Research and teaching laboratories measure and move water and ethanol in batches of up to 100 ml. Throwaway syringes create waste, and their soft plunger seals can taint a sample. These users need a reusable all-glass syringe with a Luer lock for needles, filters, stopcocks and tubing. They work it by hand, read it by eye, take the plunger out without tools to wash it, and sterilise it in steam. It is often laid on a bench and must not roll off.

It is a mid-priced product that earns its cost over years of reuse. We expect to sell 6,000 a year. The maker is a laboratory equipment firm with machining, sheet metal, hot glass work, grinding, moulding, printing and assembly, and outside suppliers for castings, plating, seals and springs.

| Need | Target or limit |
|---|---|
| Volume | 100 ml, within 1% at full scale |
| Scale | readable to 2 ml |
| Length, plunger home | 250 mm at most |
| Greatest width | 60 mm at most |
| Mass | 300 g at most |
| Tip blocked, 1.4 bar, any reading | under 0.25 ml water lost in 30 s; thumb force under 150 N |
| Sliding, wet, tip open | under 5 N |
| Filling at 3 ml/s, 14 G cannula 50 mm long | no air drawn past the plunger |
| Left behind, plunger home | under 0.3 ml |
| Laid down empty | still on a 10° slope |
| Temperature | 5 °C in use to 134 °C in steam |
| Hub loads | 0.12 N m twist, 35 N pull |
| Male Luer cone, ISO 80369-7 | 3.925 to 3.990 mm at tip, 6% taper, 7.5 mm long or more, standing 2.1 mm or more past the thread collar |
| Lock thread, same standard | root 8.0 ± 0.1 mm, crest 7.0 ± 0.2 mm, right hand, two starts, 5 mm lead |

---

### Bore against stroke

Two limits squeeze the bore. At 1.4 bar a 40 mm bore puts 0.14 × 1,257 = 176 N on the thumb, over the 150 N limit. A 28 mm bore needs a 162 mm stroke. Even with the guide cut to one and a half bores, the closed syringe is then about 263 mm long, over the 250 mm limit.

I take 34 mm. Its area is 908 mm², so the thumb carries 127 N, 1 ml takes 1.10 mm, and 100 ml takes 110.1 mm. The bore is 168.5 mm deep. At 100 ml the plunger's face is still 58.4 mm inside the mouth. The ground band is 54.5 mm long, so all of it is still in the bore. Less the rounded nose, 53 mm guides and seals; at zero, where the bore is relieved for the lap, 49 mm.

### A gap of three microns as the seal

With no soft seal, the liquid film in the gap has to do the work. I set 0.006 mm of play on the diameter, a gap of 0.003 mm a side. For water at 1.4 bar and zero, where the least band seals, leakage is π × 34 mm × (0.003 mm)³ × 1.4 bar / (12 × 0.001 Pa s × 49 mm), or about 0.02 ml in 30 s. With the plunger lying to one side it is two and a half times that, 0.05 ml.

The alternative is to grind barrels and plungers to size separately, so that any two fit. With 0.01 mm of tolerance on each and 0.005 mm of least play, the loosest pair has 0.025 mm. Leakage goes with the cube of the gap, so that pair loses about 1.5 ml and fails. Each plunger is therefore lapped and gauged to its own barrel, and the two stay a pair.

The film also keeps air out while filling. With ethanol it holds about 2 × 0.022 N/m / 0.006 mm = 7 kPa, taking the gap at its widest side. Filling through the cannula needs an estimated 3.1 N, or 3.4 kPa over the bore. Held tip down, at 100 ml it also lifts 183 mm of water, another 1.8 kPa.

### One glass for both, because of heat

Barrel and plunger are both borosilicate glass 3.3. It grows 0.00011 mm per kelvin over 34 mm, so the plunger must be about 50 K hotter than the barrel before it binds. Soda-lime glass would bind at about 20 K. The pair is sterilised apart and cools before it is refitted.

### A hollow plunger that pulls right out

Solid, the plunger would weigh 908 × 54.5 × 0.00223 = 110 g in its band, 616 × 139 × 0.00223 = 191 g in its neck and some 20 g in its knob, more than the whole syringe may. The plunger is a sealed tube with a 2 mm wall and a 3 mm flat nose. Steam at about 3 bar absolute, with nothing inside to resist it, gives 0.75 × 0.3 × (15/3)² = 5.6 MPa at the nose's edge. Under pressure alone, I keep annealed glass under 7 MPa.

Behind the band the neck narrows to 28 mm, so the grinding wheel runs out freely. The 39 mm knob stands 5.5 mm proud of the neck for pulling and has a hollow for the thumb. With the plunger home, 25 mm stays open between knob and flange for the fingers. A fixed rear stop would prevent spills but would get in the way of washing, so there is none. Held by the barrel alone, the syringe can therefore drop its plunger, and broken glass cuts. Before release it needs a stop that comes off by hand for washing. The band is kept short for it: one running back to 40 mm from the knob's face would stand 103 mm out of the mouth at 100 ml, with nothing to catch. This one ends 3.9 mm inside, and its 3 mm step can meet a stop on the flange about 2 mm beyond 100 ml. How the stop grips a hot-formed flange without chipping it, holds a falling plunger and still comes off by hand has to be worked out and tried. The model doesn't have the stop yet.

### The barrel's front wall and flange

The barrel is 39 mm outside. Its thinnest side wall, where the zero line lies over the lap's relief, is 2.2 mm and sees 0.14 × 17.2 / 2.2 = 1.1 MPa. The front wall works harder: as a clamped plate, 2.3 mm thick at its edge, it sees 0.75 × 0.14 × (17.2/2.3)² = 5.9 MPa. Its corners are therefore rounded, 1.5 mm inside and 4 mm outside.

The relief, 0.2 mm a side over the last 5 mm, lets the lap run out at the blind end. The flange is 4 mm thick and square, 47 mm across its sides and 59 mm over its rounded corners. A round flange with two flats would hold when it lay on one, but would roll on the arcs between them. The barrel's round front would also bear half the weight and carry the syringe over the flats. The metal tip therefore has a square foot, 42 mm across and in line with the flange, which keeps the front 1.6 mm off the bench. A start from a corner must be tested.

The foot is moulded in silicone. On the corner of a metal one, 10 N along the axis would put about 6 MPa on the glass stub; a soft one bends instead. At 5 mm thick it folds at an estimated 10 N, and it carries about 1.1 N.

Tube is shrunk on a mandrel. The front and stub are formed on a glass lathe and the flange is pressed square while hot, then the piece is annealed. The stub is ground and the bore lapped, so both carry stock for it.

### A scale without scratches

There are 26 lines, one every 4 ml, with a longer one every 20 ml. They are 4.4 mm apart, so half a division, 2 ml, is easy to judge. Ground lines would notch the glass. These are round beds 0.1 mm deep, rolled in hot and filled with fired colour. The plunger's reading line runs all round it, so it reads at any twist. It lies 2.5 mm behind the face, over the solid nose.

### A metal lock on a glass stub

A lock thread formed in glass would be brittle and hard to hold to size. The fitting is turned from free-cutting brass C360. Stainless steel would need no plating but cuts and solders less easily. Here 0.02 mm of nickel covers the wetted passage, with a chrome finish outside.

In a one-piece fitting the threading bar would have to work in the 1.3 mm between cone root and thread crest. I split it: a tip with the cone, and a collar with an open bore. The collar is soldered over 2.2 mm of the tip's 8.8 mm spigot, about 61 mm². The 0.12 N m twist gives 0.45 MPa there. The tightened hub also thrusts the collar away from the tip; with the 35 N pull that is an estimated 110 N, or 1.8 MPa.

The tip's socket is cemented to the 8 mm stub with steam-proof epoxy. At 134 °C the brass outgrows the glass by about 0.008 mm a side, which is 5% of the 0.15 mm bond line. A waist in the stub faces a groove in the socket, so the cement also keys against pull. At the 7.4 mm waist the glass sees 1.5 MPa in twist.

Cement must not touch the sample, so a silicone gasket seals ahead of it. The stub's end lands on the socket's floor and squeezes the gasket from 1.5 to 1.2 mm, whatever the push.

### Pairing and assembly

Nothing is bought finished: glass tube, brass bar, silicone strip, silicone for moulding, solder, epoxy and silicone adhesive come in.

1. Wash, gauge and pair the lapped glass.
2. Solder the collar to the tip with tin-silver, then have them plated as one.
3. Glue the foot on the tip's sleeve with silicone adhesive. Lay the gasket centrally in the tip and put cement on the stub's side and in the groove.
4. With the socket facing up, so that the gasket stays in place, push the stub in until the glass lands, turn the foot in line with the flange, and hold both until the cement sets.
5. Slide in the plunger, then test for leaks and weigh the water delivered.

### Check against the brief

| Target | Verdict |
|---|---|
| 100 ml within 1% | nominally exact; each syringe to be tested, as 0.17 mm on the bore uses up the 1% |
| Readable to 2 ml | met, 2.2 mm |
| Length, width | met, 224 mm and 59 mm over the flange's corners |
| Mass | met, about 240 g |
| Leakage at 1.4 bar | 0.05 ml worked; to be tested, new and after years of reuse, as 0.004 mm more play from wear gives about 0.24 ml; how fast the pair wears isn't known yet |
| Thumb force | met, 127 N plus slight rubbing |
| Sliding under 5 N | to be tested; the plunger weighs 1.0 N and rubbing is estimated at 0.3 N |
| No air when filling | 5.2 against 7 kPa; to be tested, new and worn, as about 0.0025 mm more play uses up the margin |
| Left behind | met, about 0.19 ml: 0.07 in the passage, 0.09 in the relief, 0.02 in the film round the plunger, the rest at the gasket and flare |
| Still on 10° | met for rolling when laid on a side: the flange's half-side, 14.5 mm under an axis 23.5 mm up, keeps it from rolling to about 31°; against sliding each end needs friction of tan 10° = 0.18, which silicone gives and the glass flange has to show in a test; a start from a corner is to be tested: the syringe drops 11 mm in falling to the next side, the landing leaves an estimated 22% of that, 2.4 mm, and the corner after it takes 3.6 mm to climb |
| 5 °C to 134 °C steam | glass, solder and silicone bear it; the cement and the nickel over many cycles are to be tested |
| Hub loads | low stresses as worked in solder and stub; the pull adds about 3 MPa to the front wall's 5.9 MPa at 1.4 bar; together that is over the 7 MPa I keep for pressure alone, so the front wall must be thickened or a limit for both loads worked out before release, and front wall and cemented joint are to be tested |
| Luer cone | met, 3.97 mm plated, 7.6 mm from its end to the root fillet, 2.3 mm past the collar |
| Lock thread | met, 8 and 7 mm as cut, about 0.04 mm less when plated, right hand, two starts, 5 mm lead |
| 6,000 a year | suits glass lathe work and turned bar; not costed, so whether it can be mid-priced has still to be worked out |

Some weak spots stay open, and the buyer has still to be asked about them. A broken plunger or barrel ends the pair. The film is liquid tight, not gas tight, and dried residue can lock it. Stood on its knob it tips at about 8°, and with the tip open the barrel sinks. The scale has no numerals, so the user counts long lines; numerals must be fired on beside these. The brass contains lead and depends on its plating: the nickel must be shown to last under hubs and steam, or the tip turned from stainless steel.

design.py (build123d, millimetres) builds the pieces and their assembly, and ends with product, the parts list, where each made piece names the folder of its shop programs. Its other words: bodies: what moves as one, the first standing still; joins: how the copies of a body hold; joints: a tree, each at 0 in the pose drawn; holds_by: the pair that keeps a setting, or hand, or load; stops: copies that meet at the end of a range; order: each copy with the way it comes from, and how far; show: about six seconds of the product at work; stands: false if it is held, hung or bolted down; comes_out: pulls right out; yearly: how many are made in a year; spec: the ratings, loads, sizes and flows of such a product.

FILE: design.py
from math import cos, pi, radians, tan

from build123d import *


# Barrel, from the rear face of its flange
BARREL_D = 39
BORE_D = 34
BORE_DEPTH = 168.5
BORE_CORNER = 1.5
RELIEF = 0.2  # a side, at the blind end, where the lap runs out
RELIEF_L = 5
RELIEF_RAMP = 2
MOUTH_R = 1.5
FLANGE_FLATS = 47  # square, to keep it from rolling
FLANGE_CORNER = 9  # 59 over the corners
FLANGE_T = 4
FLANGE_EDGE = 1.8
FLANGE_ROOT = 2
FRONT_RIM = 170.5
FRONT_CROWN = 172
FRONT_CORNER = 4
STUB_D = 8
STUB_ROOT = 2
STUB_BEVEL = 0.3
STUB_END = 180
WAIST_AT = 177.5  # a round waist in the stub, which the cement fills
WAIST_R = 2.5
WAIST_DEPTH = 0.3
PASSAGE_D = 2
PASSAGE_FLARE = 1.5

# Graduation
CAPACITY_ML = 100
TICK_ML = 4
LONG_TICK_ML = 20
MM_PER_ML = 1000 / (pi / 4 * BORE_D**2)
LINE_R = 0.8  # each line's fired colour fills a shallow, round, fire-finished bed
LINE_DEPTH = 0.1  # at its middle; it runs out to both ends
SHORT_SWEEP = 48
LONG_SWEEP = 78
SCALE_TURN = -16

# Plunger, from the face of its knob
PLAY = 0.006  # on the diameter, lapped and gauged to its barrel; the liquid film seals it
PLUNGER_D = BORE_D - PLAY
PLUNGER_L = 201.5
PLUNGER_WALL = 2
NOSE_T = 3
NOSE_R = 1.5
INDEX_BACK = 2.5  # the reading line, behind the face
BAND_FROM = 147  # still inside the barrel's mouth at 100 ml
NECK_D = 28
NECK_TO = 144.5
NECK_BLEND = 2
KNOB_D = 39
KNOB_T = 8
KNOB_EDGE = 2.5
SEAL_D = 15  # the dome on the knob, inside the neck, where the tube is sealed off
SEAL_H = 4
DISH_D = 24  # thumb hollow under that dome

# Luer tip, from the shoulder that carries the collar
FITTING_D = 10.5
FITTING_BEVEL = 0.5
EDGE = 0.2
SLEEVE_L = 7
CEMENT = 0.15  # bond line round the stub, behind the gasket
SOCKET_D = STUB_D + 2 * CEMENT
KEY_W = 1.5  # a groove in the socket, facing the stub's waist
KEY_DEPTH = 0.3
SPIGOT_D = 8.8
SPIGOT_L = 2.5
CONE_TIP_D = 3.93  # male Luer cone, ISO 80369-7; 3.97 over the plating
CONE_TAPER = 0.06
CONE_L = 7.8
CONE_ROOT_D = CONE_TIP_D + CONE_TAPER * CONE_L
CONE_END = SPIGOT_L + CONE_L
NICKEL_UM = 20  # closes the pores on every wetted face

# Lock collar, from the same shoulder
COLLAR_L = 8
SOLDER_GAP = 0.05  # a side
SEAT_D = SPIGOT_D + 2 * SOLDER_GAP
SEAT_DEPTH = SPIGOT_L + 0.2
SEAT_EDGE = 0.1
THREAD_ROOT_D = 8  # Luer lock thread, right hand, ISO 80369-7
THREAD_CREST_D = 7
THREAD_PITCH = 2.5
THREAD_STARTS = 2
THREAD_LEAD = THREAD_PITCH * THREAD_STARTS
THREAD_FLANK = 25
THREAD_ROOT_W = 1.6
LEAD_IN = 0.6

# Gasket
GASKET_D = 6
GASKET_HOLE = 3  # squeezed, it stays clear of the passage
GASKET_T = 1.5
SQUEEZE = 0.3  # reached when the stub's end lands on the socket's floor
RECESS_D = GASKET_D + 0.8  # room for the gasket to bulge

# Foot, on the tip's sleeve
FOOT_FLATS = 42  # square, in line with the flange; it keeps the barrel's round front off the bench
FOOT_CORNER = 2
FOOT_T = 5
FOOT_EDGE = 0.5
FOOT_HOLE_D = FITTING_D + 0.02  # as stretched over the sleeve

# Places
SEAM = 181  # between tip and collar, from the barrel's flange
SOCKET_FLOOR = STUB_END - SEAM
RECESS_FLOOR = SOCKET_FLOOR + GASKET_T - SQUEEZE
KEY_AT = WAIST_AT - SEAM
FOOT_AT = 0.5 - SLEEVE_L
ZERO_LINE = BORE_DEPTH - INDEX_BACK
STROKE = CAPACITY_ML * MM_PER_ML
DRAWN = 20 * MM_PER_ML
BARREL_Z = PLUNGER_L + DRAWN - BORE_DEPTH
TIP_Z = BARREL_Z + SEAM


def half_section(rows):
    """A closed outline about Z through rows (r, z), or (r, z, radius) at a rounded corner."""
    with BuildSketch() as section:
        Polygon(*[row[:2] for row in rows], align=None)
        for r, z, radius in (row for row in rows if len(row) == 3):
            fillet(section.vertices().sort_by_distance((r, z, 0))[0], radius)
    return Plane.XZ * section.sketch.face()


def ticks(arc):
    """Heights of the graduation's lines that have this sweep."""
    marks = range(0, CAPACITY_ML + 1, TICK_ML)
    return [ZERO_LINE - ml * MM_PER_ML for ml in marks if arc == (SHORT_SWEEP if ml % LONG_TICK_ML else LONG_SWEEP)]


def barrel_outside(stock=0):
    """From the flange's root to the stub's end, with grinding stock on the stub."""
    stub, end = STUB_D / 2 + stock, STUB_END + stock
    return [(BARREL_D / 2, FLANGE_T, FLANGE_ROOT), (BARREL_D / 2, FRONT_RIM, FRONT_CORNER), (stub, FRONT_CROWN, STUB_ROOT),
            (stub, end - STUB_BEVEL), (stub - STUB_BEVEL, end)]


def barrel_inside(stock=0):
    """From the stub's end to the mouth, with lapping stock in the bore."""
    bore, relief, bore_end = BORE_D / 2 - stock, BORE_D / 2 + RELIEF, BORE_DEPTH - RELIEF_L
    return [(PASSAGE_D / 2, STUB_END + 1), (PASSAGE_D / 2, BORE_DEPTH, PASSAGE_FLARE), (relief, BORE_DEPTH, BORE_CORNER),
            (relief, bore_end + RELIEF_RAMP, RELIEF_L), (bore, bore_end, RELIEF_L), (bore, 0, MOUTH_R), (BARREL_D / 2, 0)]


def plunger_outside(stock=0):
    """From the knob to the nose, with grinding stock on band and face."""
    band, end = PLUNGER_D / 2 + stock, PLUNGER_L + stock
    return [(0, SEAL_H), (DISH_D / 4, SEAL_H, DISH_D / 2), (DISH_D / 2, 0, DISH_D / 4),
            (KNOB_D / 2, 0, KNOB_EDGE), (KNOB_D / 2, KNOB_T, KNOB_EDGE), (NECK_D / 2, KNOB_T, NECK_BLEND),
            (NECK_D / 2, NECK_TO, NECK_BLEND), (band, BAND_FROM), (band, end, NOSE_R), (0, end)]


def plunger_inside():
    """The sealed room, from the dome on the knob to the nose."""
    neck, band, end = NECK_D / 2 - PLUNGER_WALL, PLUNGER_D / 2 - PLUNGER_WALL, PLUNGER_L - NOSE_T
    return [(0, KNOB_T + SEAL_H), (SEAL_D / 4, KNOB_T + SEAL_H, SEAL_D / 2), (SEAL_D / 2, KNOB_T, PLUNGER_WALL), (neck, KNOB_T, PLUNGER_WALL),
            (neck, NECK_TO + PLUNGER_WALL / 2, PLUNGER_WALL), (band, BAND_FROM + PLUNGER_WALL / 2, PLUNGER_WALL), (band, end, PLUNGER_WALL), (0, end)]


def make_barrel():
    root = BARREL_D / 2 + FLANGE_ROOT + 0.1  # just past the rounding at the flange's root
    with BuildPart() as barrel:
        with BuildSketch():
            RectangleRounded(FLANGE_FLATS, FLANGE_FLATS, FLANGE_CORNER)
        extrude(amount=FLANGE_T)
        fillet(barrel.edges().filter_by(Axis.Z, reverse=True), FLANGE_EDGE)
        revolve(half_section([(0, 0), (root, 0), (root, FLANGE_T), *barrel_outside(), (0, STUB_END)]), Axis.Z)
        revolve(half_section([(0, STUB_END + 1), *barrel_inside(), (0, -1)]), Axis.Z, mode=Mode.SUBTRACT)
        with Locations((0, 0, WAIST_AT)):
            Torus(STUB_D / 2 - WAIST_DEPTH + WAIST_R, WAIST_R, mode=Mode.SUBTRACT)
        for arc in (SHORT_SWEEP, LONG_SWEEP):
            behind = LINE_DEPTH / (1 - cos(radians(arc / 2)))  # a ring this far off centre dips in over the line's sweep only
            with Locations([(0, behind, z) for z in ticks(arc)]):
                Torus(BARREL_D / 2 + behind - LINE_DEPTH + LINE_R, LINE_R, mode=Mode.SUBTRACT)
    return barrel.part


def make_plunger():
    with BuildPart() as plunger:
        revolve(half_section(plunger_outside()), Axis.Z)
        revolve(half_section(plunger_inside()), Axis.Z, mode=Mode.SUBTRACT)
        with Locations((0, 0, PLUNGER_L - INDEX_BACK)):
            Torus(PLUNGER_D / 2 - LINE_DEPTH + LINE_R, LINE_R, mode=Mode.SUBTRACT)
    return plunger.part


def make_luer_tip():
    outer, spigot, socket, passage = FITTING_D / 2, SPIGOT_D / 2, SOCKET_D / 2, PASSAGE_D / 2
    cone = [(passage, CONE_END), (CONE_TIP_D / 2, CONE_END, EDGE), (CONE_ROOT_D / 2, SPIGOT_L, EDGE)]
    seat = [(spigot - EDGE / 2, SPIGOT_L), (spigot, SPIGOT_L - EDGE), (spigot, 0)]
    sleeve = [(outer - FITTING_BEVEL, 0), (outer, -FITTING_BEVEL), (outer, EDGE - SLEEVE_L), (outer - EDGE, -SLEEVE_L)]
    bore = [(socket + EDGE, -SLEEVE_L), (socket, EDGE - SLEEVE_L), (socket, SOCKET_FLOOR)]
    recess = [(RECESS_D / 2, SOCKET_FLOOR), (RECESS_D / 2, RECESS_FLOOR), (passage, RECESS_FLOOR)]
    with BuildPart() as tip:
        revolve(half_section(cone + seat + sleeve + bore + recess), Axis.Z)
        with Locations((0, 0, KEY_AT)):
            Cylinder(socket + KEY_DEPTH, KEY_W, mode=Mode.SUBTRACT)
    return tip.part


def make_lock_collar():
    outer, seat, crest, root = FITTING_D / 2, SEAT_D / 2, THREAD_CREST_D / 2, THREAD_ROOT_D / 2
    flank = LEAD_IN * tan(radians(THREAD_FLANK))
    with BuildPart() as groove:
        with BuildLine():
            Helix(THREAD_LEAD, THREAD_LEAD, root)
        with BuildSketch(Plane.XZ):
            Polygon((root, -THREAD_ROOT_W / 2), (root, THREAD_ROOT_W / 2),
                    (root - LEAD_IN, THREAD_ROOT_W / 2 + flank), (root - LEAD_IN, -THREAD_ROOT_W / 2 - flank), align=None)
        sweep(is_frenet=True)
    with BuildPart() as collar:
        revolve(half_section([(seat + SEAT_EDGE, 0), (outer - FITTING_BEVEL, 0), (outer, FITTING_BEVEL), (outer, COLLAR_L - FITTING_BEVEL),
                              (outer - FITTING_BEVEL, COLLAR_L), (crest + LEAD_IN, COLLAR_L), (crest, COLLAR_L - LEAD_IN),
                              (crest, SEAT_DEPTH), (seat, SEAT_DEPTH), (seat, SEAT_EDGE)]), Axis.Z)
        for step in range(-1, 4):
            with Locations((0, 0, step * THREAD_PITCH)):
                add(groove.part, mode=Mode.SUBTRACT)
    return collar.part


def make_gasket():
    with BuildPart() as gasket:
        with BuildSketch():
            Circle(GASKET_D / 2)
            Circle(GASKET_HOLE / 2, mode=Mode.SUBTRACT)
        extrude(amount=GASKET_T)
    return gasket.part


def make_foot():
    with BuildPart() as foot:
        with BuildSketch():
            RectangleRounded(FOOT_FLATS, FOOT_FLATS, FOOT_CORNER)
        extrude(amount=FOOT_T)
        fillet(foot.edges().filter_by(Axis.Z, reverse=True), FOOT_EDGE)
        Cylinder(FOOT_HOLE_D / 2, 3 * FOOT_T, mode=Mode.SUBTRACT)
    return foot.part


if __name__ == "__main__":
    assembly = Compound(children=[
        Location((0, 0, BARREL_Z), (0, 0, SCALE_TURN)) * make_barrel(),  # Barrel-1
        Location((0, 0, 0)) * make_plunger(),  # Plunger-1
        Location((0, 0, TIP_Z)) * make_luer_tip(),  # Luer tip-1
        Location((0, 0, TIP_Z)) * make_lock_collar(),  # Lock collar-1
        Location((0, 0, TIP_Z + RECESS_FLOOR - GASKET_T)) * make_gasket(),  # Gasket-1
        Location((0, 0, TIP_Z + FOOT_AT), (0, 0, SCALE_TURN)) * make_foot(),  # Foot-1
    ])

HOME, FULL, OUT = -DRAWN, STROKE - DRAWN, BORE_DEPTH - DRAWN  # places of the plunger
THUMB = [0, 0, SEAL_H]
KNOB_RIM = [KNOB_D / 2 - KNOB_EDGE, 0, KNOB_T]
ON_NECK = [0, 0, (KNOB_T + PLUNGER_L - BORE_DEPTH) / 2]  # where the neck stays open with the plunger home
FIT = [["Plunger-1", "Barrel-1"], "side load"]
WEIGHT = 1.0  # newtons: the plunger
FLOW = 3.1  # newtons: water at 3 ml/s through the passage and a 14 G cannula, 50 long
DRAG, BREAKAWAY = 0.3, 0.5  # newtons: wet ground glass sliding and starting, under 1 N of side load from the hand
LOCK_TORQUE = 120  # N mm, rated
STROKING = {"joint": "draw.slide", "grip": "Plunger-1", "hold": "Barrel-1", "source": "worked"}
# The barrel is turned on a hub that the other hand holds; the torque goes through cement, tip and collar
LOCKING = {"mate": "luer female lock", "grip": "Barrel-1", "at": [0, 0, BARREL_Z + FRONT_RIM - BARREL_D / 2],
           "by": ["the hub's taper wedging", "the hub's lugs rubbing"], "source": "usual hand torque"}

product = {
    "name": "All-glass Luer lock syringe, 100 ml",
    "yearly": 6000,
    "stands": False,  # held in the hand when used; on its knob it tips at 8 degrees
    "pieces": {
        "Barrel": {"folder": "barrel", "material": "borosilicate glass 3.3", "finish": "clear"},
        "Plunger": {"folder": "plunger", "material": "borosilicate glass 3.3", "finish": "translucent white"},  # frosted band; neck and knob stay clear
        "Luer tip": {"folder": "luer_tip", "material": "brass C360", "finish": "chrome"},
        "Lock collar": {"folder": "lock_collar", "material": "brass C360", "finish": "chrome"},
        "Gasket": {"folder": "gasket", "material": "silicone", "finish": "white rubber"},
        "Foot": {"folder": "foot", "material": "silicone", "finish": "white rubber"},
    },
    "bodies": {"barrel": ["Barrel-1", "Luer tip-1", "Lock collar-1", "Gasket-1", "Foot-1"], "plunger": ["Plunger-1"]},
    "joins": [["Lock collar-1", "Luer tip-1", "solder"],  # tin-silver, under the plating; two pieces, so that a plain bar cuts the thread
              ["Foot-1", "Luer tip-1", "glue"],  # silicone adhesive
              ["Luer tip-1", "Barrel-1", "glue"]],  # tough, steam-proof epoxy, keyed in the stub's waist and the socket's groove
    "joints": [{"name": "draw", "type": "turn-slide", "on": "barrel", "moves": "plunger", "at": [0, 0, BARREL_Z], "axis": [0, 0, -1],
                "range": [HOME, OUT], "comes_out": True, "holds_by": "hand"}],  # no rear stop; let go with its tip open, the barrel sinks on to the plunger
    "stops": [{"joint": "draw.slide", "at": HOME, "between": ["Plunger-1", "Barrel-1"]}],
    "order": [{"put": ["Barrel-1"]},
              {"group": "fitting", "steps": [{"put": ["Luer tip-1"]},
                                             {"put": ["Lock collar-1"], "from": [0, 0, 1], "travel": 15},  # soldered, then plated as one
                                             {"put": ["Foot-1"], "from": [0, 0, -1], "travel": 15},
                                             {"put": ["Gasket-1"], "from": [0, 0, -1], "travel": 15}]},
              {"put": ["@fitting"], "from": [0, 0, 1], "travel": 15},  # down to the socket's floor, and held until the cement has set
              {"put": ["Plunger-1"], "from": [0, 0, -1], "travel": BORE_DEPTH}],
    "show": [{"move": {"draw.slide": HOME}, "seconds": 0.8}, {"move": {"draw.slide": FULL}, "seconds": 2.2},
             {"move": {"draw.slide": HOME}, "seconds": 2.2}, {"move": {"draw.slide": 0}, "seconds": 0.8}],
    "spec": {
        "size": [54, None, 246], "grams": 240,  # as turned here; 59 over the flange's corners
        "mates": [["Luer tip-1", "luer male lock"]],
        "wetted": ["Barrel-1", "Plunger-1", "Gasket-1", "Luer tip-1"],  # the tip on its nickel plating; the cement lies behind the gasket
        "meets": ["water", "ethanol", "autoclave"], "range_c": [5, 134], "bar": 1.4,
        "loads": [{"in": "Barrel-1", "bar": 1.4}, {"on": "Lock collar-1", "newtons": 35, "way": [0, 0, 1], "at": [0, 0, TIP_Z + COLLAR_L]},
                  *[{"on": "Lock collar-1", "newtons": round(LOCK_TORQUE / THREAD_ROOT_D), "way": [0, side, 0],  # the hub's two lugs
                     "at": [side * THREAD_ROOT_D / 2, 0, TIP_Z + COLLAR_L - THREAD_PITCH]} for side in (-1, 1)]],
        "flows": [{"of": "water", "bar": 1.4, "in": [0, 0, TIP_Z + CONE_END - 1], "out": [0, 0, PLUNGER_L + DRAWN / 2], "bore": 1.8}],
        "acts": [
            # by the plunger, on which the barrel rides: lifted by the barrel alone, it can lose its plunger
            {"act": "lift", "mate": "bench", "grip": "Plunger-1", "at": ON_NECK, "by": ["weight"],
             "curve": [[0, 0], [1, 2.3], [50, 2.3]], "source": "worked"},
            {"act": "insert plunger", **STROKING, "from": OUT, "to": HOME, "at": KNOB_RIM, "by": FIT,
             "curve": [[OUT, WEIGHT], [HOME + 0.5, WEIGHT + DRAG], [HOME, 4]]},
            {"act": "luer lock on", **LOCKING, "from": 0, "to": 180, "curve": [[0, 2], [160, 5], [180, 100]]},
            {"act": "syringe plunger, fill", **STROKING, "from": HOME, "to": FULL, "at": KNOB_RIM, "by": [*FIT, "suction"],
             "curve": [[HOME, 0], [HOME + 1, FLOW + BREAKAWAY - WEIGHT], [HOME + 4, FLOW + DRAG - WEIGHT], [FULL, FLOW + DRAG - WEIGHT]]},
            {"act": "syringe plunger, clear air", **STROKING, "from": FULL, "to": FULL - 4, "at": THUMB, "by": FIT,
             "curve": [[FULL, WEIGHT], [FULL - 0.5, WEIGHT + BREAKAWAY], [FULL - 1, WEIGHT + DRAG], [FULL - 4, WEIGHT + DRAG]]},
            {"act": "syringe plunger, dispense", **STROKING, "from": FULL, "to": HOME, "at": THUMB, "by": [*FIT, "back pressure"],
             "curve": [[FULL, WEIGHT], [FULL - 1, WEIGHT + FLOW + BREAKAWAY], [FULL - 4, WEIGHT + FLOW + DRAG], [HOME + 0.5, WEIGHT + FLOW + DRAG], [HOME, 9]]},
            {"act": "luer lock off", **LOCKING, "from": 180, "to": 0, "curve": [[180, 70], [170, 5], [0, 2]]},
            {"act": "withdraw plunger to wash", **STROKING, "from": HOME, "to": OUT, "at": KNOB_RIM, "by": FIT,
             "curve": [[HOME, 0], [HOME + 1, BREAKAWAY - WEIGHT], [HOME + 4, DRAG - WEIGHT], [OUT, -WEIGHT]]},
        ],
    },
}
